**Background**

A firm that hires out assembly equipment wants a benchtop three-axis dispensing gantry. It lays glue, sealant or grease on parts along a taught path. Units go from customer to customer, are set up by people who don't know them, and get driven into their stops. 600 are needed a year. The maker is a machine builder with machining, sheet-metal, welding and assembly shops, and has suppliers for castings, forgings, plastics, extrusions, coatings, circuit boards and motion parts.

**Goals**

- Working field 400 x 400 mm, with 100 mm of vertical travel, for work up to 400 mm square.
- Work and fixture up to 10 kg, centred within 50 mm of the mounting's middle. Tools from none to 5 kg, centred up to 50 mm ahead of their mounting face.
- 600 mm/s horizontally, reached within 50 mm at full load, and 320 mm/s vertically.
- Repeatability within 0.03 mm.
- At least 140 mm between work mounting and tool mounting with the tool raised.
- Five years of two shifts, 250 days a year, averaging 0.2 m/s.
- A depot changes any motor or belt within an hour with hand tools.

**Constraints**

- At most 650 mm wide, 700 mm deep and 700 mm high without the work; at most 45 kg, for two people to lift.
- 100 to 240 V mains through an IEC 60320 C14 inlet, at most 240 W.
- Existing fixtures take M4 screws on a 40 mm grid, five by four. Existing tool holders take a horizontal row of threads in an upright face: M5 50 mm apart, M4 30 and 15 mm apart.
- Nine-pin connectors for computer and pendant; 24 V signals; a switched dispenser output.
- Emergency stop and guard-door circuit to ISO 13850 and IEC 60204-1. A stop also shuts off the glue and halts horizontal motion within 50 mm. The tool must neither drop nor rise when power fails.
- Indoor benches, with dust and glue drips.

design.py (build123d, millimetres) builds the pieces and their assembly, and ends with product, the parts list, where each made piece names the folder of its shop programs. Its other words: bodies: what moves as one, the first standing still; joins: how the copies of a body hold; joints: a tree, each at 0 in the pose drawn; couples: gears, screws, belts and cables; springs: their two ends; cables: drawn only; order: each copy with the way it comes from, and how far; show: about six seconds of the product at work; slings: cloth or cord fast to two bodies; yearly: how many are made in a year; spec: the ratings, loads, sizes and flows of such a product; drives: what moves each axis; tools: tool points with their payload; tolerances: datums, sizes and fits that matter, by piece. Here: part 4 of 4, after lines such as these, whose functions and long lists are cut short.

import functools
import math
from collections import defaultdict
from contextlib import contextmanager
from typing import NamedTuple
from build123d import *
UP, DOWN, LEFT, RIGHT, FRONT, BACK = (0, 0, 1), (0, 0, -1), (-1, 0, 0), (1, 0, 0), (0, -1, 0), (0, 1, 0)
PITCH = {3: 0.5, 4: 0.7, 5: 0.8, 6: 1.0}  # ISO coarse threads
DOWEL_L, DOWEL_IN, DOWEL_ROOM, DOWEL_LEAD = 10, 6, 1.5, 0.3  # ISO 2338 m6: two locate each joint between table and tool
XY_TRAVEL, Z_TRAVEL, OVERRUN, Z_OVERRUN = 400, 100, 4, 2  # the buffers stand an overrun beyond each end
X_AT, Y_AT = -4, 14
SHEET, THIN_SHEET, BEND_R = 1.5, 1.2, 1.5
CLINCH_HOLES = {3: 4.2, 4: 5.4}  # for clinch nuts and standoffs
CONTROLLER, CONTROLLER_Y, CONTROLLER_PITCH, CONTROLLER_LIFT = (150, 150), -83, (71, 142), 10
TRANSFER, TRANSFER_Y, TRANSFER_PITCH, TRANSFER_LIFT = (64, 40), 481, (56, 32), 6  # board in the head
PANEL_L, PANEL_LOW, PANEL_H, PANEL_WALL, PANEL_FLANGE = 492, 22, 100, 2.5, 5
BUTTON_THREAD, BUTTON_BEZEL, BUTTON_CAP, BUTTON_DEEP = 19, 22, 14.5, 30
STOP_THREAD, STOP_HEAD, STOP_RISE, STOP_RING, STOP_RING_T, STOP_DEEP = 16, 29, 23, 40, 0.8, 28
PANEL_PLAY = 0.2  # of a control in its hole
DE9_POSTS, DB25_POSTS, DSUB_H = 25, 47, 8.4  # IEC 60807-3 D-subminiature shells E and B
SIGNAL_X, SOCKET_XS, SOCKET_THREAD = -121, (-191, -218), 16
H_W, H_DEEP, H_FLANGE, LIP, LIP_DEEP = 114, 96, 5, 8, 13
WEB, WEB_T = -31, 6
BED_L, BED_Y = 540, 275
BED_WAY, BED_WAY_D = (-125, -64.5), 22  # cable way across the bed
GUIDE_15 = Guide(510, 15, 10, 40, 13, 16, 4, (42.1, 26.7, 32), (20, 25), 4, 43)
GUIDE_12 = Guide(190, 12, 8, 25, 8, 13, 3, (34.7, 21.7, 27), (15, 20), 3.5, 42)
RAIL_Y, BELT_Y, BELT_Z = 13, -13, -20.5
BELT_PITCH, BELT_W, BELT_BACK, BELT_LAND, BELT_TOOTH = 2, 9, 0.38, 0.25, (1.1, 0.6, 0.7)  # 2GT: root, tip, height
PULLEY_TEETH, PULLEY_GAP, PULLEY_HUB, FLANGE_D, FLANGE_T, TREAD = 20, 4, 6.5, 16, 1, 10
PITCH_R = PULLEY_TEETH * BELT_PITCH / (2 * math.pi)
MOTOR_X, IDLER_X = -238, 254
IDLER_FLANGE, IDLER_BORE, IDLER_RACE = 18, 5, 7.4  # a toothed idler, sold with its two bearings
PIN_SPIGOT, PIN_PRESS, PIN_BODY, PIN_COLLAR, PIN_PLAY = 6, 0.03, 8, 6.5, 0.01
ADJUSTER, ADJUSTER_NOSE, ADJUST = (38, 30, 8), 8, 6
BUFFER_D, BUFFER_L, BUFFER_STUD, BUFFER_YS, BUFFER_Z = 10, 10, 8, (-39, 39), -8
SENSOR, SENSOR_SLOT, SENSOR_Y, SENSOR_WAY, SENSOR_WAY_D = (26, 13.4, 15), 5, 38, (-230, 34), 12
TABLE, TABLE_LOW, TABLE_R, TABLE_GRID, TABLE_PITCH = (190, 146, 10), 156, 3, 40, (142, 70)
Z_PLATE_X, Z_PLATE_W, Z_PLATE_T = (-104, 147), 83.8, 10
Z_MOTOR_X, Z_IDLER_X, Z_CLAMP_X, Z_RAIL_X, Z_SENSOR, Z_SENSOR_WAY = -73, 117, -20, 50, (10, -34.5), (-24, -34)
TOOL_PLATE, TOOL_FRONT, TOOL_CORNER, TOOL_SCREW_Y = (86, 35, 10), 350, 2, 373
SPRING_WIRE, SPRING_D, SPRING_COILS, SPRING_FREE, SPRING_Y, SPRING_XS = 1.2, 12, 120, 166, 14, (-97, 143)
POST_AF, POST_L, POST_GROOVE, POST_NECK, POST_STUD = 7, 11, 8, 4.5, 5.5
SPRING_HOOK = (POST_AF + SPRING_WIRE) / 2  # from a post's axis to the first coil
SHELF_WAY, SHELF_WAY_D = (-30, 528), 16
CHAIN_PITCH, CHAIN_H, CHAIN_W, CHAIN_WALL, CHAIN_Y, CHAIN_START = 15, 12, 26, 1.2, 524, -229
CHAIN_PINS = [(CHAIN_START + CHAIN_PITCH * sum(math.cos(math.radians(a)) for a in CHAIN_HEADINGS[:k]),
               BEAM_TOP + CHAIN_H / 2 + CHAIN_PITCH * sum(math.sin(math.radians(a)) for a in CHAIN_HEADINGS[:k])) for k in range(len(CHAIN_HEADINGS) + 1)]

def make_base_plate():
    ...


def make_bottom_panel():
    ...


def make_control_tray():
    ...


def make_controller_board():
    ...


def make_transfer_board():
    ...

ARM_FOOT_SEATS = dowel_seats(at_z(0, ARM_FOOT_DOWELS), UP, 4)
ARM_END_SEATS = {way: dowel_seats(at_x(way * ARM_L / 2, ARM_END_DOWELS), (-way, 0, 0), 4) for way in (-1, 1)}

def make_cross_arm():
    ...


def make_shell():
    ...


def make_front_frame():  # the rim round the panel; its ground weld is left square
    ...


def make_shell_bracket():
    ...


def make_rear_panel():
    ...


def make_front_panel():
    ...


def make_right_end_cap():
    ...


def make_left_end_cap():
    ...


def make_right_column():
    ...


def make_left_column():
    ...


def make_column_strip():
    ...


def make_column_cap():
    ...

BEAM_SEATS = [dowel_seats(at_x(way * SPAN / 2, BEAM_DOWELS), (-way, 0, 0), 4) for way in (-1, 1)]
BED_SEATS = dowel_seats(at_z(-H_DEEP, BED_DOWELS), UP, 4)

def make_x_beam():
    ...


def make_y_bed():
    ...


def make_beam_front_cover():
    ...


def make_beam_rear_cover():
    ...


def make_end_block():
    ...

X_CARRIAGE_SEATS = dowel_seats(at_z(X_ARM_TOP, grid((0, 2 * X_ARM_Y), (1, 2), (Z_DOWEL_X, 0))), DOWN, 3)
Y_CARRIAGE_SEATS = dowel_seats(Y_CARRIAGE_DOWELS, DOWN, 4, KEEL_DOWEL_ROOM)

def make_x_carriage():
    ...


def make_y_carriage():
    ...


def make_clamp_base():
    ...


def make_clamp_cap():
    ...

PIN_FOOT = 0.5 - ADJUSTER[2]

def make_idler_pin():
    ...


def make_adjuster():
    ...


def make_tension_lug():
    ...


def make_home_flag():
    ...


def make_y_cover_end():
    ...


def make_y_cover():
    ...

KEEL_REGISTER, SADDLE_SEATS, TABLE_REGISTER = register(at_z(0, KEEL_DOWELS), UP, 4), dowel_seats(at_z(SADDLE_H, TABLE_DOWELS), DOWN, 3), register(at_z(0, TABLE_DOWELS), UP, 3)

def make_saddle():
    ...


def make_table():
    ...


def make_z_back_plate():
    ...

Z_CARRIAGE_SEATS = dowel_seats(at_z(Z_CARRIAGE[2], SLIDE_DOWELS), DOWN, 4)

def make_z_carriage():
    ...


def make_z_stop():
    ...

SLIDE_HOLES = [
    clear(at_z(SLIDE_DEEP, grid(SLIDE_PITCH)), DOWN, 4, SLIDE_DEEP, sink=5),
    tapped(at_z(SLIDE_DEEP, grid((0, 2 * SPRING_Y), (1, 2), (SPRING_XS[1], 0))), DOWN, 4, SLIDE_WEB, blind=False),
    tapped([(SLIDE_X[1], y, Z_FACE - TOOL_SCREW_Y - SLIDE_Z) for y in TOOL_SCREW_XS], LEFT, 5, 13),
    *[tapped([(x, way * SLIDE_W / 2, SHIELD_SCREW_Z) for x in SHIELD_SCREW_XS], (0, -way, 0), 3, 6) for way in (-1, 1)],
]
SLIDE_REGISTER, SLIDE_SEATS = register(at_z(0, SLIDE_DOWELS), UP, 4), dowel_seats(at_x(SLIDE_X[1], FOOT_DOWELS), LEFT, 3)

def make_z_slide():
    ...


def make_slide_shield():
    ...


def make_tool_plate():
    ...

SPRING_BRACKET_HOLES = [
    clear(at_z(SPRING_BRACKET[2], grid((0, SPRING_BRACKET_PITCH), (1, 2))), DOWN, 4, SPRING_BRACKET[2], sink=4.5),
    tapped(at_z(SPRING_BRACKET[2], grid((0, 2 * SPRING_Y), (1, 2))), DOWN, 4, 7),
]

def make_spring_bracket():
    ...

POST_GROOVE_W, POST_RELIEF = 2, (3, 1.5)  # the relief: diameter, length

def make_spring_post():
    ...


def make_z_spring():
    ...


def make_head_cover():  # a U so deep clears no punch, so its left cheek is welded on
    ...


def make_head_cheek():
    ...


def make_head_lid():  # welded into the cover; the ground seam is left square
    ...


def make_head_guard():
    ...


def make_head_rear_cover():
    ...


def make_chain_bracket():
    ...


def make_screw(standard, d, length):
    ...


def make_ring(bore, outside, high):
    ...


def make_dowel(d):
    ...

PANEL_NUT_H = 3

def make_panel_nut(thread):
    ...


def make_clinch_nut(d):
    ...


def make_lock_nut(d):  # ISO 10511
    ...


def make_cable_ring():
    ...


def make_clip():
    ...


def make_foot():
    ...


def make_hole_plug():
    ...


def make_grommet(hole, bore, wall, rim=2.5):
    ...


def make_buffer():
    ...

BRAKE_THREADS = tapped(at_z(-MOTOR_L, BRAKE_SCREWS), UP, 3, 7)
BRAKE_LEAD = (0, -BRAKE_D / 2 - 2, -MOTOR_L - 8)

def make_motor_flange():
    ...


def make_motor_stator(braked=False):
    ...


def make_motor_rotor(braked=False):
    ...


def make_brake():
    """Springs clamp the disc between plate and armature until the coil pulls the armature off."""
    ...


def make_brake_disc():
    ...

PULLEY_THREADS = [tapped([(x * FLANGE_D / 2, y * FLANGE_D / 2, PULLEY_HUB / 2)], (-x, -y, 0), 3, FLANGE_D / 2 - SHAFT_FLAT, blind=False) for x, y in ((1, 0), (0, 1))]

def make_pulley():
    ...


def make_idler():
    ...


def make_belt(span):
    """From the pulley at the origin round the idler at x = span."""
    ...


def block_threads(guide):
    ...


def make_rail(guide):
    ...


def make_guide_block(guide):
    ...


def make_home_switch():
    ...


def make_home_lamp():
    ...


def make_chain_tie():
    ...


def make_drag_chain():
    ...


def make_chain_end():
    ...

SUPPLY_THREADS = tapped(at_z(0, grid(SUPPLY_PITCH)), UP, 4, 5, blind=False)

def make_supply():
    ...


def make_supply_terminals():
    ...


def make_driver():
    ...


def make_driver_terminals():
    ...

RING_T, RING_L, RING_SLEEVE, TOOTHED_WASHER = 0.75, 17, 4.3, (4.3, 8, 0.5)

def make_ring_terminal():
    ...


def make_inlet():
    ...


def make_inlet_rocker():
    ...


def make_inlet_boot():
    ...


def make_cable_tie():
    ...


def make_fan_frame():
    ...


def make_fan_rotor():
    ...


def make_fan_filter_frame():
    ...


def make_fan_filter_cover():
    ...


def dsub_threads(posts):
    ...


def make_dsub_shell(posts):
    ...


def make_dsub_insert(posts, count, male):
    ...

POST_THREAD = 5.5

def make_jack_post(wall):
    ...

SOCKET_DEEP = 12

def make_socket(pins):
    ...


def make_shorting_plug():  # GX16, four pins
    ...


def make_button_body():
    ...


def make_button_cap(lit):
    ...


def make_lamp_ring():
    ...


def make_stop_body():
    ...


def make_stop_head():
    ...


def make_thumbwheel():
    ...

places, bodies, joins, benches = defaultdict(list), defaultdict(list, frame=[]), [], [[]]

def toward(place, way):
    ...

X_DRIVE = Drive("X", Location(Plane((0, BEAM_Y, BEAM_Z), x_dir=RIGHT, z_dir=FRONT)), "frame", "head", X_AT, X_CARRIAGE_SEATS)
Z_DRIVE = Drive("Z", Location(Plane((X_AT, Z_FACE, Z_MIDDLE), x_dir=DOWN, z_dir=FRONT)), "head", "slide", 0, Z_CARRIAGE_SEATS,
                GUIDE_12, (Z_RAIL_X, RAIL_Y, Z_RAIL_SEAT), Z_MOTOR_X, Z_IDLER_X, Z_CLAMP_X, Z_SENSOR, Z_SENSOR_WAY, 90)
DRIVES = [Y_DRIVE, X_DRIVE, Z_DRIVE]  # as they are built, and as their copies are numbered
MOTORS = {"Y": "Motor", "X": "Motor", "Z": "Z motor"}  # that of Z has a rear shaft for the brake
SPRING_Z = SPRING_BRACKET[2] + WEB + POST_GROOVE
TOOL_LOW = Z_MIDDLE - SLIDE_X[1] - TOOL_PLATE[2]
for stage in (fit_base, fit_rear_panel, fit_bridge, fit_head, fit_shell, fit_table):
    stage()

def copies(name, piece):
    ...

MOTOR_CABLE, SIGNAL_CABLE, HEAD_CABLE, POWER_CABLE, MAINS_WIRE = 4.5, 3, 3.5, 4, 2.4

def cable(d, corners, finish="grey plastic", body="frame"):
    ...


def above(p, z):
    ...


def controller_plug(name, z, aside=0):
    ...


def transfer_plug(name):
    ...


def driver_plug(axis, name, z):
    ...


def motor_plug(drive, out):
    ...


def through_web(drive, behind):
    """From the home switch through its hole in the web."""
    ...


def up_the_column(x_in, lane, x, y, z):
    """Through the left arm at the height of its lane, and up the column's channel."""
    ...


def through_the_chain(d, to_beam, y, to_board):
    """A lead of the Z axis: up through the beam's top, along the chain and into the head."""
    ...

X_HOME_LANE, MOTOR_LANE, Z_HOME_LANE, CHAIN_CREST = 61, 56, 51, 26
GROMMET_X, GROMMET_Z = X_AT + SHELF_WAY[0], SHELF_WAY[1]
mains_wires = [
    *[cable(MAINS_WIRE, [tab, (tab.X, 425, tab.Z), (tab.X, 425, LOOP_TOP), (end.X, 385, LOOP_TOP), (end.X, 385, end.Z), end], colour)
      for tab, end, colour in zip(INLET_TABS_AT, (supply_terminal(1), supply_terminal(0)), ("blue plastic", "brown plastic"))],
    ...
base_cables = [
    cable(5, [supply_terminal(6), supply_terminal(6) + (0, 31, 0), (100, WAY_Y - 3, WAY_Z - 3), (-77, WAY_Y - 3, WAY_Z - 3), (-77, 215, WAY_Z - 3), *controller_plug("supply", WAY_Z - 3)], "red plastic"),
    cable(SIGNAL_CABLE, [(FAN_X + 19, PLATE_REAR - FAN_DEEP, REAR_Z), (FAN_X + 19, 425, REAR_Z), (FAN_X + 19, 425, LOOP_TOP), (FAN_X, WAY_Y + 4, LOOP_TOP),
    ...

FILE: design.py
bridge_cables = [
    cable(MOTOR_CABLE, [*driver_plug("x", "motor", 110)[::-1], (-210, 395, 110), *up_the_column(-210, MOTOR_LANE, -281, 499, 437), (-180, 499, 437), *motor_plug(X_DRIVE, 24)], "black rubber"),
    cable(SIGNAL_CABLE, [*controller_plug("x home", X_HOME_LANE)[::-1], (-229, 215, X_HOME_LANE), (-229, 400, X_HOME_LANE), *up_the_column(-222, X_HOME_LANE, -273, 495.6, 442),
                         *through_web(X_DRIVE, 23)[::-1]]),
    through_the_chain(MOTOR_CABLE, [*driver_plug("z", "motor", 110)[::-1], (-102, 395, 110), *up_the_column(-106, MOTOR_LANE, -274, 503.5, 429), (-250, CHAIN_Y + 2, 436)], CHAIN_Y + 2,
                      [(GROMMET_X - 1, CHAIN_Y + 2, CHAIN_PINS[-1][1]), (GROMMET_X - 1, 510, GROMMET_Z), (GROMMET_X - 1, 480, GROMMET_Z), transfer_plug("motor in")]),
    through_the_chain(HEAD_CABLE, [*controller_plug("z home", Z_HOME_LANE)[::-1], (-235, 215, Z_HOME_LANE), (-235, 400, Z_HOME_LANE),
                                   *up_the_column(-227, Z_HOME_LANE, -279, 505, 438), (-247, CHAIN_Y - 2.5, 443)],
                      CHAIN_Y - 2.5, [(GROMMET_X + 3, CHAIN_Y - 2.5, CHAIN_PINS[-1][1]), (GROMMET_X + 3, 509, GROMMET_Z), (GROMMET_X + 3, 490, GROMMET_Z), transfer_plug("home in")]),
    cable(MOTOR_CABLE, [*motor_plug(Z_DRIVE, 16)[::-1], motor_plug(Z_DRIVE, 16)[0] - (0, 0, 24), *above(transfer_plug("motor out"), 520)], "black rubber", "head"),
    cable(SIGNAL_CABLE, [*through_web(Z_DRIVE, 20), *above(transfer_plug("home out"), 527)], body="head"),
    cable(SIGNAL_CABLE, above(transfer_plug("brake out"), (Z_DRIVE.motor_place * Pos(BRAKE_LEAD)).position.Z), body="head"),
]


# ======== Parts list
def made(material, finish, *names):
    return {name: {"folder": name.lower().replace(" ", "_"), "material": material, "finish": finish} for name in names}


def bought(name, finish, material, grams, threads=(), **more):
    return {"bought": name, "finish": finish, "material": material, "grams": grams, **({"threads": list(threads)} if threads else {}), **more}


def thread(male, d, start, end, pitch=None):
    return {"male": male, "d": d, "pitch": pitch or PITCH[d], "from": list(start), "to": list(end)}


def threads_of(*rows):
    return [thread(False, row.d, p, Vector(p) + Vector(row.way) * row.depth) for row in rows for p in row.at]


def along_z(male, d, z0, z1, pitch=None):
    return [thread(male, d, (0, 0, z0), (0, 0, z1), pitch)]


STANDARDS = {"Cap": "ISO4762", "Pan": "ISO7045", "Black pan": "ISO7045", "Button": "ISO7380", "Countersunk": "ISO10642", "Set": "ISO4026", "Tapping": "TAPPING"}
SCREWS = {name: (STANDARDS[name.split(" screw ")[0]], name.split(",")[0].split()[-1]) for name in places if " screw " in name}


def screws(name):
    standard, size = SCREWS[name]
    return copies(name, make_screw(standard, *map(float, size.strip("M").split("x"))))


MOTOR_NAME = "NEMA stepper motor 23, 56 x 56, shaft 8 with two flats, 1.2 N m, 2.8 A"
Z_MOTOR_NAME = "NEMA stepper motor 23, 56 x 56, double shaft 8 with flats, rear cap tapped for a brake, 1.2 N m, 2.8 A"
BRAKE_NAME = "spring-applied power-off brake 48 x 14, 0.62 N m, 24 V 6 W, D bore 8"
IDLER_NAME = "toothed idler pulley GT2, 20 teeth, 9 mm belt, bore 5, with two ball bearings"
SUPPLY_NAME = "enclosed switching supply with PFC, 100 to 240 V AC to 24 V DC, 200 W, 8.4 A"
DRIVER_NAME = "microstepping driver, two-phase, 20 to 50 V, 4.2 A peak, step and direction inputs"
SENSOR_NAME = "slotted optical home switch, 5 mm slot, 24 V, NPN, with lamp"
CHAIN_NAME = "drag chain 9 x 23, pitch 15, radius 35, 39 links with end brackets"
INLET_NAME = "mains entry module, IEC C14 inlet with switch and 3.15 A slow fuse, 250 V"
STOP_NAME = "emergency stop button 16 mm, 29 mm head, twist release, 2 NC"
MODE_NAME = "stainless push button switch 19 mm, latching, flat face, 5 A"
BUTTON_NAME = "stainless push button switch 19 mm, momentary, flat face, 5 A, ring lit 24 V"
FAN_NAME = "axial fan 40 x 40 x 20, 24 V 2 W, 15 m3/h"
FILTER_NAME = "filter for a 40 mm fan, frame with snap-on cover and washable foam"
GUIDE_NAMES = {15: "profile rail miniature 15, 510 long, with two carriages, 4.61 kN", 12: "profile rail miniature 12, 190 long, with two carriages, 2.84 kN"}
DSUBS = {"Serial port": ("D-sub DE-9 plug, solder cups", DE9_POSTS, "black plastic"), "Pendant port": ("D-sub DE-9 socket, solder cups", DE9_POSTS, "#2f55a4 plastic"),
         "Signal port": ("D-sub DB-25 socket, solder cups", DB25_POSTS, "#2f55a4 plastic")}
BUTTON_THREADS = along_z(True, BUTTON_THREAD, 0, -16, 1)

PIECES = {
    **made("aluminium 6063-T6", "aluminium", "Y bed", "X beam", "Cross arm", "Left column", "Right column", "Front panel", "Beam front cover", "Saddle", "Z slide"),
    **made("aluminium 6061-T6", "aluminium", "Base plate", "X carriage", "Y carriage", "Z carriage", "Table", "Tool plate", "Y cover end", "Z back plate", "Z stop", "Spring bracket",
           "Clamp base", "Clamp cap", "Adjuster", "Tension lug"),
    **made("aluminium 6061-T6", "black anodised", "End block"),
    **made("aluminium 5052-H32", "aluminium", "Column strip", "Column cap"),
    **made("steel DC01", "white paint", "Shell", "Front frame", "Shell bracket", "Rear panel", "Y cover", "Head cover", "Head cheek", "Head lid", "Head rear cover", "Head guard"),
    **made("steel DC01", "black paint", "Beam rear cover", "Chain bracket"),
    **made("galvanised steel DX51D", "zinc steel", "Control tray", "Bottom panel", "Home flag"),
    **made("stainless steel 304", "stainless steel", "Slide shield"),
    **made("free-cutting steel 11SMnPb30", "blackened steel", "Idler pin", "Spring post"),
    **made("spring steel", "steel", "Z spring"),
    **made("ABS", "black plastic", "Left end cap", "Right end cap"),
    **made("FR4", "green", "Controller board", "Transfer board"),
    **{name: {"bought": " ".join(kind), "finish": "blackened steel" if name.startswith(("Black", "Set")) else "stainless steel"} for name, kind in SCREWS.items()},
    **{f"{kind} M{d}": {"bought": f"{standard} M{d}"} for kind, standard in (("Clinch nut", "CLINCH"), ("Lock nut", "ISO10511")) for d in (3, 4)},
    "Standoff M3x10": {"bought": "STANDOFF M3x10"}, "Standoff M3x6": {"bought": "STANDOFF M3x6"},
    "E-clip": {"bought": "DIN6799 3.2"},
    **{f"Dowel {d}x{DOWEL_L}": {"bought": f"ISO2338 {d}x{DOWEL_L}"} for d in (3, 4)},
    "Idler": bought(IDLER_NAME, "aluminium", "aluminium 6061", 3.5),
    "Idler inner race": bought(IDLER_NAME, "steel", "steel", 2),
    "Motor flange": bought(MOTOR_NAME, "aluminium", "aluminium", 45),
    "Motor stator": bought(MOTOR_NAME, "black paint", "steel", 430),
    "Motor rotor": bought(MOTOR_NAME, "steel", "steel", 225),
    "Z motor flange": bought(Z_MOTOR_NAME, "aluminium", "aluminium", 45),
    "Z motor stator": bought(Z_MOTOR_NAME, "black paint", "steel", 430, threads_of(BRAKE_THREADS)),
    "Z motor rotor": bought(Z_MOTOR_NAME, "steel", "steel", 230),
    "Z brake": bought(BRAKE_NAME, "zinc steel", "steel", 125),
    "Z brake disc": bought(BRAKE_NAME, "dark grey plastic", "friction lining on steel", 8),
    "Pulley": bought("timing pulley GT2, 20 teeth, 9 mm belt, bore 8", "aluminium", "aluminium 6061", 5, threads_of(*PULLEY_THREADS)),
    "Belt": bought("timing belt GT2, 2 mm pitch, 9 wide, glass cords, 1024 long", "black rubber", "rubber", 12, flexible=True),
    "Z belt": bought("timing belt GT2, 2 mm pitch, 9 wide, glass cords, 420 long", "black rubber", "rubber", 5, flexible=True),
    **{f"Rail {guide.width}": bought(GUIDE_NAMES[guide.width], "steel", "steel", grams) for guide, grams in ((GUIDE_15, 540), (GUIDE_12, 124))},
    **{f"Guide block {guide.width}": bought(GUIDE_NAMES[guide.width], "steel", "steel", grams, threads_of(block_threads(guide))) for guide, grams in ((GUIDE_15, 59), (GUIDE_12, 34))},
    "Buffer": bought("polyurethane stop buffer 10 x 10, 90 Shore A, stud M4 x 8", "black rubber", "polyurethane rubber on a steel stud", 2.2, along_z(True, 4, 0, -BUFFER_STUD)),
    "Home switch": bought(SENSOR_NAME, "black plastic", "PBT", 4),
    "Home switch lamp": bought(SENSOR_NAME, "red plastic", "PC", 0.02),
    "Drag chain": bought(CHAIN_NAME, "black plastic", "PA6", 42, flexible=True),
    "Drag chain end": bought(CHAIN_NAME, "black plastic", "PA6", 1.5),
    "Foot": bought("rubber foot 25 x 20, 70 Shore A, steel washer inside, screw hole M5, 25 kg", "black rubber", "rubber", 9),
    "Hole plug": bought("counterbore plug 11 mm, flat head 12", "black plastic", "TPE", 0.25),
    "Bed grommet": bought("rubber grommet for a 22 mm hole, 22 x 18, 5 mm panel", "black rubber", "rubber", 3, flexible=True),
    "Head grommet": bought("rubber grommet for a 16 mm hole, 16 x 12, 1.5 mm panel", "black rubber", "rubber", 1.4, flexible=True),
    "Web grommet": bought("rubber grommet for a 12 mm hole, 12 x 9, 6 mm panel", "black rubber", "rubber", 0.8, flexible=True),
    "Z plate grommet": bought("rubber grommet for a 12 mm hole, 12 x 9, 10 mm panel", "black rubber", "rubber", 1, flexible=True),
    "Cable ring": bought("cable guide ring 25 x 60, screw mount M4", "black plastic", "PA6", 3.5),
    "Chain tie": bought("cable tie 2.5 x 100", "black plastic", "PA6", 0.2, flexible=True),
    "Power supply": bought(SUPPLY_NAME, "aluminium", "aluminium", 695, threads_of(SUPPLY_THREADS)),
    "Power supply terminals": bought(SUPPLY_NAME, "black plastic", "PA6", 25),
    "Stepper driver": bought(DRIVER_NAME, "black paint", "aluminium", 200),
    "Stepper driver terminals": bought(DRIVER_NAME, "green plastic", "PA6", 15),
    "Earth ring terminal": bought("crimp ring terminal M4 for 1 mm2 earth wire", "tin", "copper", 0.8),
    "Mains inlet": bought(INLET_NAME, "black plastic", "PA6", 28),
    "Mains switch rocker": bought(INLET_NAME, "red plastic", "PC", 0.5),
    "Inlet boot": bought("insulating boot for a mains entry module", "black rubber", "rubber", 8),
    "Cable tie": bought("cable tie 3.6 x 200, as a clamp round the boot", "black plastic", "PA6", 0.7, flexible=True),
    "Toothed lock washer": bought("toothed lock washer DIN 6798 A 4.3", "zinc steel", "spring steel", 0.15),
    "Fan": bought(FAN_NAME, "black plastic", "PBT", 16),
    "Fan rotor": bought(FAN_NAME, "dark grey plastic", "PBT", 11),
    "Fan filter frame": bought(FILTER_NAME, "black plastic", "ABS", 1.5),
    "Fan filter cover": bought(FILTER_NAME, "black plastic", "ABS", 5),
    **{f"{port} shell": bought(name, "nickel", "steel", 5, threads_of(dsub_threads(posts))) for port, (name, posts, _) in DSUBS.items()},
    **{f"{port} insert": bought(name, colour, "PBT", 3) for port, (name, _, colour) in DSUBS.items()},
    "Jack post": bought("D-sub jack post, hexagon 4.75 x 5, stud M3", "nickel", "brass", 1, along_z(True, 3, 0, -POST_THREAD)),
    "Short jack post": bought("D-sub jack post, hexagon 4.75 x 4, stud M3", "nickel", "brass", 0.8, along_z(True, 3, 0, -POST_THREAD)),
    "Guard socket": bought("round panel socket GX16, 4 pins, 5 A", "nickel", "zinc", 10, along_z(True, SOCKET_THREAD, 0, -SOCKET_DEEP, 1) + along_z(True, SOCKET_THREAD, 7, 1.5, 1)),
    "Guard shorting plug": bought("shorting plug GX16, pins 1-2 and 3-4 bridged", "nickel", "zinc", 12, along_z(False, SOCKET_THREAD, 2, 7, 1)),
    "Dispenser socket": bought("round panel socket GX16, 3 pins, 7 A", "nickel", "zinc", 10, along_z(True, SOCKET_THREAD, 0, -SOCKET_DEEP, 1)),
    **{f"Panel nut M{d}": bought(f"panel nut M{d} x 1", "nickel", "brass", 3, along_z(False, d, 0, -PANEL_NUT_H, 1)) for d in (STOP_THREAD, BUTTON_THREAD)},
    "Program thumbwheel": bought("thumbwheel switch, two digits, BCD, snap-in", "black plastic", "ABS", 9),
    "Mode button": bought(MODE_NAME, "stainless steel", "stainless steel", 16, BUTTON_THREADS),
    "Mode button cap": bought(MODE_NAME, "stainless steel", "stainless steel", 3),
    "Push button": bought(BUTTON_NAME, "stainless steel", "stainless steel", 16, BUTTON_THREADS),
    "Push button cap": bought(BUTTON_NAME, "stainless steel", "stainless steel", 3),
    "Purge lamp ring": bought(BUTTON_NAME, "light grey plastic", "PC", 0.3),
    "Start lamp ring": bought(BUTTON_NAME, "#1d5c3a plastic", "PC", 0.3),
    "Emergency stop button": bought(STOP_NAME, "black plastic", "PA6", 12, along_z(True, STOP_THREAD, 0, -14, 1)),
    "Emergency stop head": bought(STOP_NAME, "#c8324a plastic", "PC", 6),
    "Stop legend ring": bought("emergency stop legend ring, yellow, 40 mm, hole 16", "#e0b818 plastic", "PC", 1),
}
for name, listed in (("Spring post", along_z(True, 4, -POST_RELIEF[1], -POST_STUD)), ("Spring bracket", threads_of(SPRING_BRACKET_HOLES[1])), ("Z slide", threads_of(SLIDE_HOLES[1]))):
    PIECES[name]["threads"] = listed

MM_A_TURN = PULLEY_TEETH * BELT_PITCH
RATED_TORQUE, PEAK_TORQUE = 0.5, 0.8  # N m at the pulley, at top speed and at low speed, of 1.2 holding
TRAVELS = {"Y": (-XY_TRAVEL / 2, XY_TRAVEL / 2), "X": (-XY_TRAVEL / 2, XY_TRAVEL / 2), "Z": (0, Z_TRAVEL)}
SPEEDS = {"Y": 600, "X": 600, "Z": 320}
BELTS = {"Y": "Belt-1", "X": "Belt-2", "Z": "Z belt-1"}
DOWEL_SEATS = {"Y bed": [BED_SEATS], "Cross arm": [ARM_FOOT_SEATS, *ARM_END_SEATS.values()], "X beam": BEAM_SEATS, "X carriage": [X_CARRIAGE_SEATS], "Y carriage": [Y_CARRIAGE_SEATS],
               "Z carriage": [Z_CARRIAGE_SEATS], "Saddle": [SADDLE_SEATS], "Z slide": [SLIDE_SEATS]}


def joints_of(drive):
    name, shaft = drive.name, toward(drive.axis, UP)
    return [{"name": name, "type": "slide", "on": drive.fixed, "moves": drive.moving, "at": list(drive.point(drive.at, RAIL_Y, drive.rail[2] + drive.guide.height / 2)),
             "axis": toward(drive.axis, RIGHT), "range": [end - drive.at for end in TRAVELS[name]]},
            *[{"name": f"{name} {wheel}", "type": "hinge", "on": drive.fixed, "moves": f"{name} {wheel}", "at": list(drive.point(x, BELT_Y, BELT_Z)), "axis": shaft}
              for wheel, x in (("rotor", drive.motor), ("idler", drive.idler))]]


def couples_of(drive, n):
    name = drive.name
    return [{"follows": f"{name} rotor", "drive": name, "ratio": 360 / MM_A_TURN, "between": [f"Pulley-{n}", f"Clamp base-{n}"], "belt": BELTS[name]},
            {"follows": f"{name} idler", "drive": f"{name} rotor", "between": [f"Idler-{n}", f"Pulley-{n}"], "belt": BELTS[name]}]


if __name__ == "__main__":
    assembly = Compound(children=[
        *copies("Base plate", make_base_plate()),  # Base plate
        *copies("Y bed", make_y_bed()),  # Y bed
        *copies("Adjuster", make_adjuster()),  # Adjuster
        *copies("Idler pin", make_idler_pin()),  # Idler pin
        *copies("Tension lug", make_tension_lug()),  # Tension lug
        *copies("Clamp base", make_clamp_base()),  # Clamp base
        *copies("Clamp cap", make_clamp_cap()),  # Clamp cap
        *copies("Y carriage", make_y_carriage()),  # Y carriage
        *copies("Home flag", make_home_flag()),  # Home flag
        *copies("End block", make_end_block()),  # End block
        *copies("Cross arm", make_cross_arm()),  # Cross arm
        *copies("Control tray", make_control_tray()),  # Control tray
        *copies("Controller board", make_controller_board()),  # Controller board
        *copies("Bottom panel", make_bottom_panel()),  # Bottom panel
        *copies("Shell", make_shell()),  # Shell
        *copies("Front frame", make_front_frame()),  # Front frame
        *copies("Shell bracket", make_shell_bracket()),  # Shell bracket
        *copies("Front panel", make_front_panel()),  # Front panel
        *copies("Left end cap", make_left_end_cap()),  # Left end cap
        *copies("Right end cap", make_right_end_cap()),  # Right end cap
        *copies("Rear panel", make_rear_panel()),  # Rear panel
        *copies("Saddle", make_saddle()),  # Saddle
        *copies("Y cover end", make_y_cover_end()),  # Y cover end
        *copies("Y cover", make_y_cover()),  # Y cover
        *copies("Table", make_table()),  # Table
        *copies("Column strip", make_column_strip()),  # Column strip
        *copies("Left column", make_left_column()),  # Left column
        *copies("Column cap", make_column_cap()),  # Column cap
        *copies("Right column", make_right_column()),  # Right column
        *copies("X beam", make_x_beam()),  # X beam
        *copies("X carriage", make_x_carriage()),  # X carriage
        *copies("Beam front cover", make_beam_front_cover()),  # Beam front cover
        *copies("Beam rear cover", make_beam_rear_cover()),  # Beam rear cover
        *copies("Z back plate", make_z_back_plate()),  # Z back plate
        *copies("Z carriage", make_z_carriage()),  # Z carriage
        *copies("Z stop", make_z_stop()),  # Z stop
        *copies("Spring bracket", make_spring_bracket()),  # Spring bracket
        *copies("Spring post", make_spring_post()),  # Spring post
        *copies("Z spring", make_z_spring()),  # Z spring
        *copies("Z slide", make_z_slide()),  # Z slide
        *copies("Slide shield", make_slide_shield()),  # Slide shield
        *copies("Head guard", make_head_guard()),  # Head guard
        *copies("Head rear cover", make_head_rear_cover()),  # Head rear cover
        *copies("Transfer board", make_transfer_board()),  # Transfer board
        *copies("Chain bracket", make_chain_bracket()),  # Chain bracket
        *copies("Head cover", make_head_cover()),  # Head cover
        *copies("Head cheek", make_head_cheek()),  # Head cheek
        *copies("Head lid", make_head_lid()),  # Head lid
        *copies("Tool plate", make_tool_plate()),  # Tool plate
        *copies("Foot", make_foot()),  # Foot
        *copies("Rail 15", make_rail(GUIDE_15)),  # Rail 15
        *copies("Guide block 15", make_guide_block(GUIDE_15)),  # Guide block 15
        *copies("Motor flange", make_motor_flange()),  # Motor flange
        *copies("Motor stator", make_motor_stator()),  # Motor stator
        *copies("Motor rotor", make_motor_rotor()),  # Motor rotor
        *copies("Pulley", make_pulley()),  # Pulley
        *copies("Z motor flange", make_motor_flange()),  # Z motor flange
        *copies("Z motor stator", make_motor_stator(braked=True)),  # Z motor stator
        *copies("Z motor rotor", make_motor_rotor(braked=True)),  # Z motor rotor
        *copies("Z brake", make_brake()),  # Z brake
        *copies("Z brake disc", make_brake_disc()),  # Z brake disc
        *copies("Idler", make_idler()),  # Idler
        *copies("Idler inner race", make_ring(IDLER_BORE, IDLER_RACE, TREAD + 2 * FLANGE_T)),  # Idler inner race
        *copies("Dowel 3x10", make_dowel(3)),  # Dowel 3x10
        *copies("Dowel 4x10", make_dowel(4)),  # Dowel 4x10
        *copies("E-clip", make_clip()),  # E-clip
        *copies("Home switch", make_home_switch()),  # Home switch
        *copies("Home switch lamp", make_home_lamp()),  # Home switch lamp
        *copies("Web grommet", make_grommet(SENSOR_WAY_D, 9, WEB_T, 1)),  # Web grommet
        *copies("Belt", make_belt(IDLER_X - MOTOR_X)),  # Belt
        *copies("Buffer", make_buffer()),  # Buffer
        *copies("Bed grommet", make_grommet(BED_WAY_D, 18, H_FLANGE)),  # Bed grommet
        *copies("Power supply", make_supply()),  # Power supply
        *copies("Power supply terminals", make_supply_terminals()),  # Power supply terminals
        *copies("Toothed lock washer", make_ring(*TOOTHED_WASHER)),  # Toothed lock washer
        *copies("Earth ring terminal", make_ring_terminal()),  # Earth ring terminal
        *copies("Cable ring", make_cable_ring()),  # Cable ring
        *copies("Clinch nut M3", make_clinch_nut(3)),  # Clinch nut M3
        *copies("Standoff M3x10", make_ring(3, CLINCH_HOLES[3], CONTROLLER_LIFT)),  # Standoff M3x10
        *copies("Stepper driver", make_driver()),  # Stepper driver
        *copies("Stepper driver terminals", make_driver_terminals()),  # Stepper driver terminals
        *copies("Clinch nut M4", make_clinch_nut(4)),  # Clinch nut M4
        *copies("Program thumbwheel", make_thumbwheel()),  # Program thumbwheel
        *copies("Mode button", make_button_body()),  # Mode button
        *copies("Mode button cap", make_button_cap(lit=False)),  # Mode button cap
        *copies("Push button", make_button_body()),  # Push button
        *copies("Push button cap", make_button_cap(lit=True)),  # Push button cap
        *copies("Purge lamp ring", make_lamp_ring()),  # Purge lamp ring
        *copies("Start lamp ring", make_lamp_ring()),  # Start lamp ring
        *copies("Panel nut M19", make_panel_nut(BUTTON_THREAD)),  # Panel nut M19
        *copies("Stop legend ring", make_ring(STOP_THREAD + PANEL_PLAY, STOP_RING, STOP_RING_T)),  # Stop legend ring
        *copies("Emergency stop button", make_stop_body()),  # Emergency stop button

        *copies("Emergency stop head", make_stop_head()),  # Emergency stop head
        *copies("Panel nut M16", make_panel_nut(STOP_THREAD)),  # Panel nut M16
        *copies("Serial port shell", make_dsub_shell(DE9_POSTS)),  # Serial port shell
        *copies("Serial port insert", make_dsub_insert(DE9_POSTS, 9, True)),  # Serial port insert
        *copies("Jack post", make_jack_post(SHEET)),  # Jack post
        *copies("Short jack post", make_jack_post(PANEL_WALL)),  # Short jack post
        *copies("Pendant port shell", make_dsub_shell(DE9_POSTS)),  # Pendant port shell
        *copies("Pendant port insert", make_dsub_insert(DE9_POSTS, 9, False)),  # Pendant port insert
        *copies("Lock nut M4", make_lock_nut(4)),  # Lock nut M4
        *copies("Mains inlet", make_inlet()),  # Mains inlet
        *copies("Mains switch rocker", make_inlet_rocker()),  # Mains switch rocker
        *copies("Inlet boot", make_inlet_boot()),  # Inlet boot
        *copies("Cable tie", make_cable_tie()),  # Cable tie
        *copies("Fan", make_fan_frame()),  # Fan
        *copies("Fan rotor", make_fan_rotor()),  # Fan rotor
        *copies("Fan filter frame", make_fan_filter_frame()),  # Fan filter frame
        *copies("Fan filter cover", make_fan_filter_cover()),  # Fan filter cover
        *copies("Lock nut M3", make_lock_nut(3)),  # Lock nut M3
        *copies("Signal port shell", make_dsub_shell(DB25_POSTS)),  # Signal port shell
        *copies("Signal port insert", make_dsub_insert(DB25_POSTS, 25, False)),  # Signal port insert
        *copies("Guard socket", make_socket(4)),  # Guard socket
        *copies("Dispenser socket", make_socket(3)),  # Dispenser socket
        *copies("Guard shorting plug", make_shorting_plug()),  # Guard shorting plug
        *copies("Hole plug", make_hole_plug()),  # Hole plug
        *copies("Rail 12", make_rail(GUIDE_12)),  # Rail 12
        *copies("Guide block 12", make_guide_block(GUIDE_12)),  # Guide block 12
        *copies("Z plate grommet", make_grommet(SENSOR_WAY_D, 9, Z_PLATE_T, 1)),  # Z plate grommet
        *copies("Z belt", make_belt(Z_IDLER_X - Z_MOTOR_X)),  # Z belt
        *copies("Standoff M3x6", make_ring(3, CLINCH_HOLES[3], TRANSFER_LIFT)),  # Standoff M3x6
        *copies("Head grommet", make_grommet(SHELF_WAY_D, 12, SHEET)),  # Head grommet
        *copies("Drag chain", make_drag_chain()),  # Drag chain
        *copies("Drag chain end", make_chain_end()),  # Drag chain end
        *copies("Chain tie", make_chain_tie()),  # Chain tie
        *screws("Black pan screw M3x6, thread lock"),  # Black pan screw M3x6, thread lock
        *screws("Button screw M5x16"),  # Button screw M5x16
        *screws("Cap screw M3x8"),  # Cap screw M3x8
        *screws("Cap screw M3x8, thread lock"),  # Cap screw M3x8, thread lock
        *screws("Cap screw M3x12"),  # Cap screw M3x12
        *screws("Cap screw M3x25"),  # Cap screw M3x25
        *screws("Cap screw M4x10"),  # Cap screw M4x10
        *screws("Cap screw M4x12"),  # Cap screw M4x12
        *screws("Cap screw M4x16"),  # Cap screw M4x16
        *screws("Cap screw M4x20"),  # Cap screw M4x20
        *screws("Cap screw M4x25, thread lock"),  # Cap screw M4x25, thread lock
        *screws("Cap screw M4x25"),  # Cap screw M4x25
        *screws("Cap screw M4x30"),  # Cap screw M4x30
        *screws("Cap screw M4x40"),  # Cap screw M4x40
        *screws("Cap screw M5x16"),  # Cap screw M5x16
        *screws("Cap screw M5x25"),  # Cap screw M5x25
        *screws("Cap screw M6x25"),  # Cap screw M6x25
        *screws("Countersunk screw M3x8"),  # Countersunk screw M3x8
        *screws("Pan screw M3x6"),  # Pan screw M3x6
        *screws("Pan screw M3x6, thread lock"),  # Pan screw M3x6, thread lock
        *screws("Pan screw M3x8"),  # Pan screw M3x8
        *screws("Pan screw M3x30"),  # Pan screw M3x30
        *screws("Pan screw M4x8"),  # Pan screw M4x8
        *screws("Pan screw M4x12"),  # Pan screw M4x12
        *screws("Pan screw M5x12"),  # Pan screw M5x12
        *screws("Set screw M3x4, thread lock"),  # Set screw M3x4, thread lock
        *screws("Tapping screw 2.9x9.5"),  # Tapping screw 2.9x9.5
    ])

product = {
    "name": "Benchtop three-axis dispensing robot",
    "yearly": 600,
    "pieces": PIECES,
    "bodies": dict(bodies),
    "joins": joins,
    "joints": [joint for drive in DRIVES for joint in joints_of(drive)],
    "couples": [couple for n, drive in enumerate(DRIVES, 1) for couple in couples_of(drive, n)],
    "drives": [{"joint": name, "by": [f"{MOTORS[name]} {part}-{n}" for part in ("stator", "rotor")], "rated": round(1000 * RATED_TORQUE / PITCH_R),
                "peak": round(1000 * PEAK_TORQUE / PITCH_R), "speed": SPEEDS[name], "brake": name == "Z"} for name, n in (("Y", 1), ("X", 2), ("Z", 1))],
    "tools": [{"on": "Tool plate-1", "at": [X_AT, TOOL_FRONT, TOOL_LOW + TOOL_PLATE[2] / 2], "payload_kg": 5},
              {"on": "Table-1", "at": [0, BED_Y - Y_AT, TABLE_LOW + TABLE[2]], "payload_kg": 10}],
    "springs": [{"copy": f"Z spring-{n}", "from": ["head", list(Z_DRIVE.point(SPRING_XS[0] + SPRING_HOOK, y, SPRING_Z))], "to": ["slide", list(Z_DRIVE.point(SPRING_XS[1] - SPRING_HOOK, y, SPRING_Z))]}
                for n, y in enumerate((-SPRING_Y, SPRING_Y), 1)],
    "slings": [["Drag chain-1", "frame", "head"]],
    # Electrics
    #   Mains, 100 to 240 V, 1.8 A at most: inlet with switch and 3.15 A slow fuse -> power supply.
    #   Earth: inlet -> its own screw in the bare base plate; a second screw -> power supply and rear panel. Shell, tray and frame are bonded by their screws' bare threads.
    #   +24 V, 8.4 A, from the power supply -> controller plug "supply", behind a 7.5 A fuse. It feeds the switches, lamps, signals, relays, brake and fan (0.7 A).
    #   Motor rail, 24 V, 6 A: two force-guided stop relays in series -> a soft start (3.5 A for 15 ms) -> plugs "x power", "y power", "z power" -> the three drivers, each set to 2.8 A a phase and 6,400 steps a turn.
    #   +5 V, 0.5 A, from a converter on the controller: the drivers' inputs and the pendant. +3.3 V, 0.3 A, from a regulator: processor, memory, RS-232.
    #   Y motor: middle driver, through the bed's grommet. X motor: left driver, through the left arm and column into the beam.
    #   Z motor: right driver, the same way, then through the drag chain and the transfer board. Step, direction and enable: plugs "x signal" to "z signal".
    #   No encoders. Home switches: plugs "x home", "y home", "z home", beside their motors' cables.
    #   Z brake, 24 V, 0.25 A: two more cores of the "z home" cable, and the transfer board's plug "brake out". It is lifted only while stop channel A is closed,
    #   the motor rail is over 20 V and the processor asks for it; so stop, guard, mains switch and power cut all set it before the driver lets go.
    #   Stop: two channels, each one closed contact of the button and one of the guard socket's loops (plugs "stop", "guard"), each holding one stop relay.
    #   When either opens, the processor ramps X and Y down (0.1 s, 25 mm), and the relay cuts the drivers after 0.3 s whatever the processor does.
    #   The processor arms the relays again only on the start button, and only if their mirror contacts show that both had dropped.
    #   The shorting plug closes the loops where no guard door is wired in. A diode from ground to each channel takes over the current of brake and valves when it opens.
    #   Dispenser: a relay's free contact with a suppressor, 7 A at 30 V, plug "dispenser". Its coil, and the supply of the signal port's eight transistor outputs
    #   (for valves that shoot fast), hang on stop channel B, so the stop shuts the glue off at once.
    #   Thumbwheel, buttons and the two D connectors: along the front panel's hollow. Fan: plug "fan".
    "cables": mains_wires + base_cables + bridge_cables,
    "tolerances": {
        "Idler pin": {"features": [{"at": [(PIN_SPIGOT + PIN_PRESS) / 2, 0, PIN_FOOT / 2], "size": "js6"}]},
        "Adjuster": {"features": [{"at": [0, 0, -ADJUSTER[2] / 2], "size": "H7"}]},
        **{piece: {"features": [{"at": list(mouth.position), "size": "H7"} for row in rows for mouth in row.mouths(DOWEL_IN / 2)]} for piece, rows in DOWEL_SEATS.items()},
    },
    "order": benches[0],
    "show": [
        {"move": {"X": -70, "Y": -60, "Z": 90}, "seconds": 0.9},
        {"move": {"X": 80}, "seconds": 0.7, "steady": True},
        {"move": {"Y": -150}, "seconds": 0.6, "steady": True},
        {"move": {"X": -70}, "seconds": 0.7, "steady": True},
        {"move": {"Y": -60}, "seconds": 0.6, "steady": True},
        {"move": {"X": -150, "Y": 180, "Z": 0}, "seconds": 1},
        {"move": {"X": 90, "Y": -120}, "seconds": 1},
        {"move": {"X": 0, "Y": 0}, "seconds": 0.6},
    ],
    "spec": {"size": [585, 614, 600], "grams": 40000, "volts": 230, "watts": 240},
}
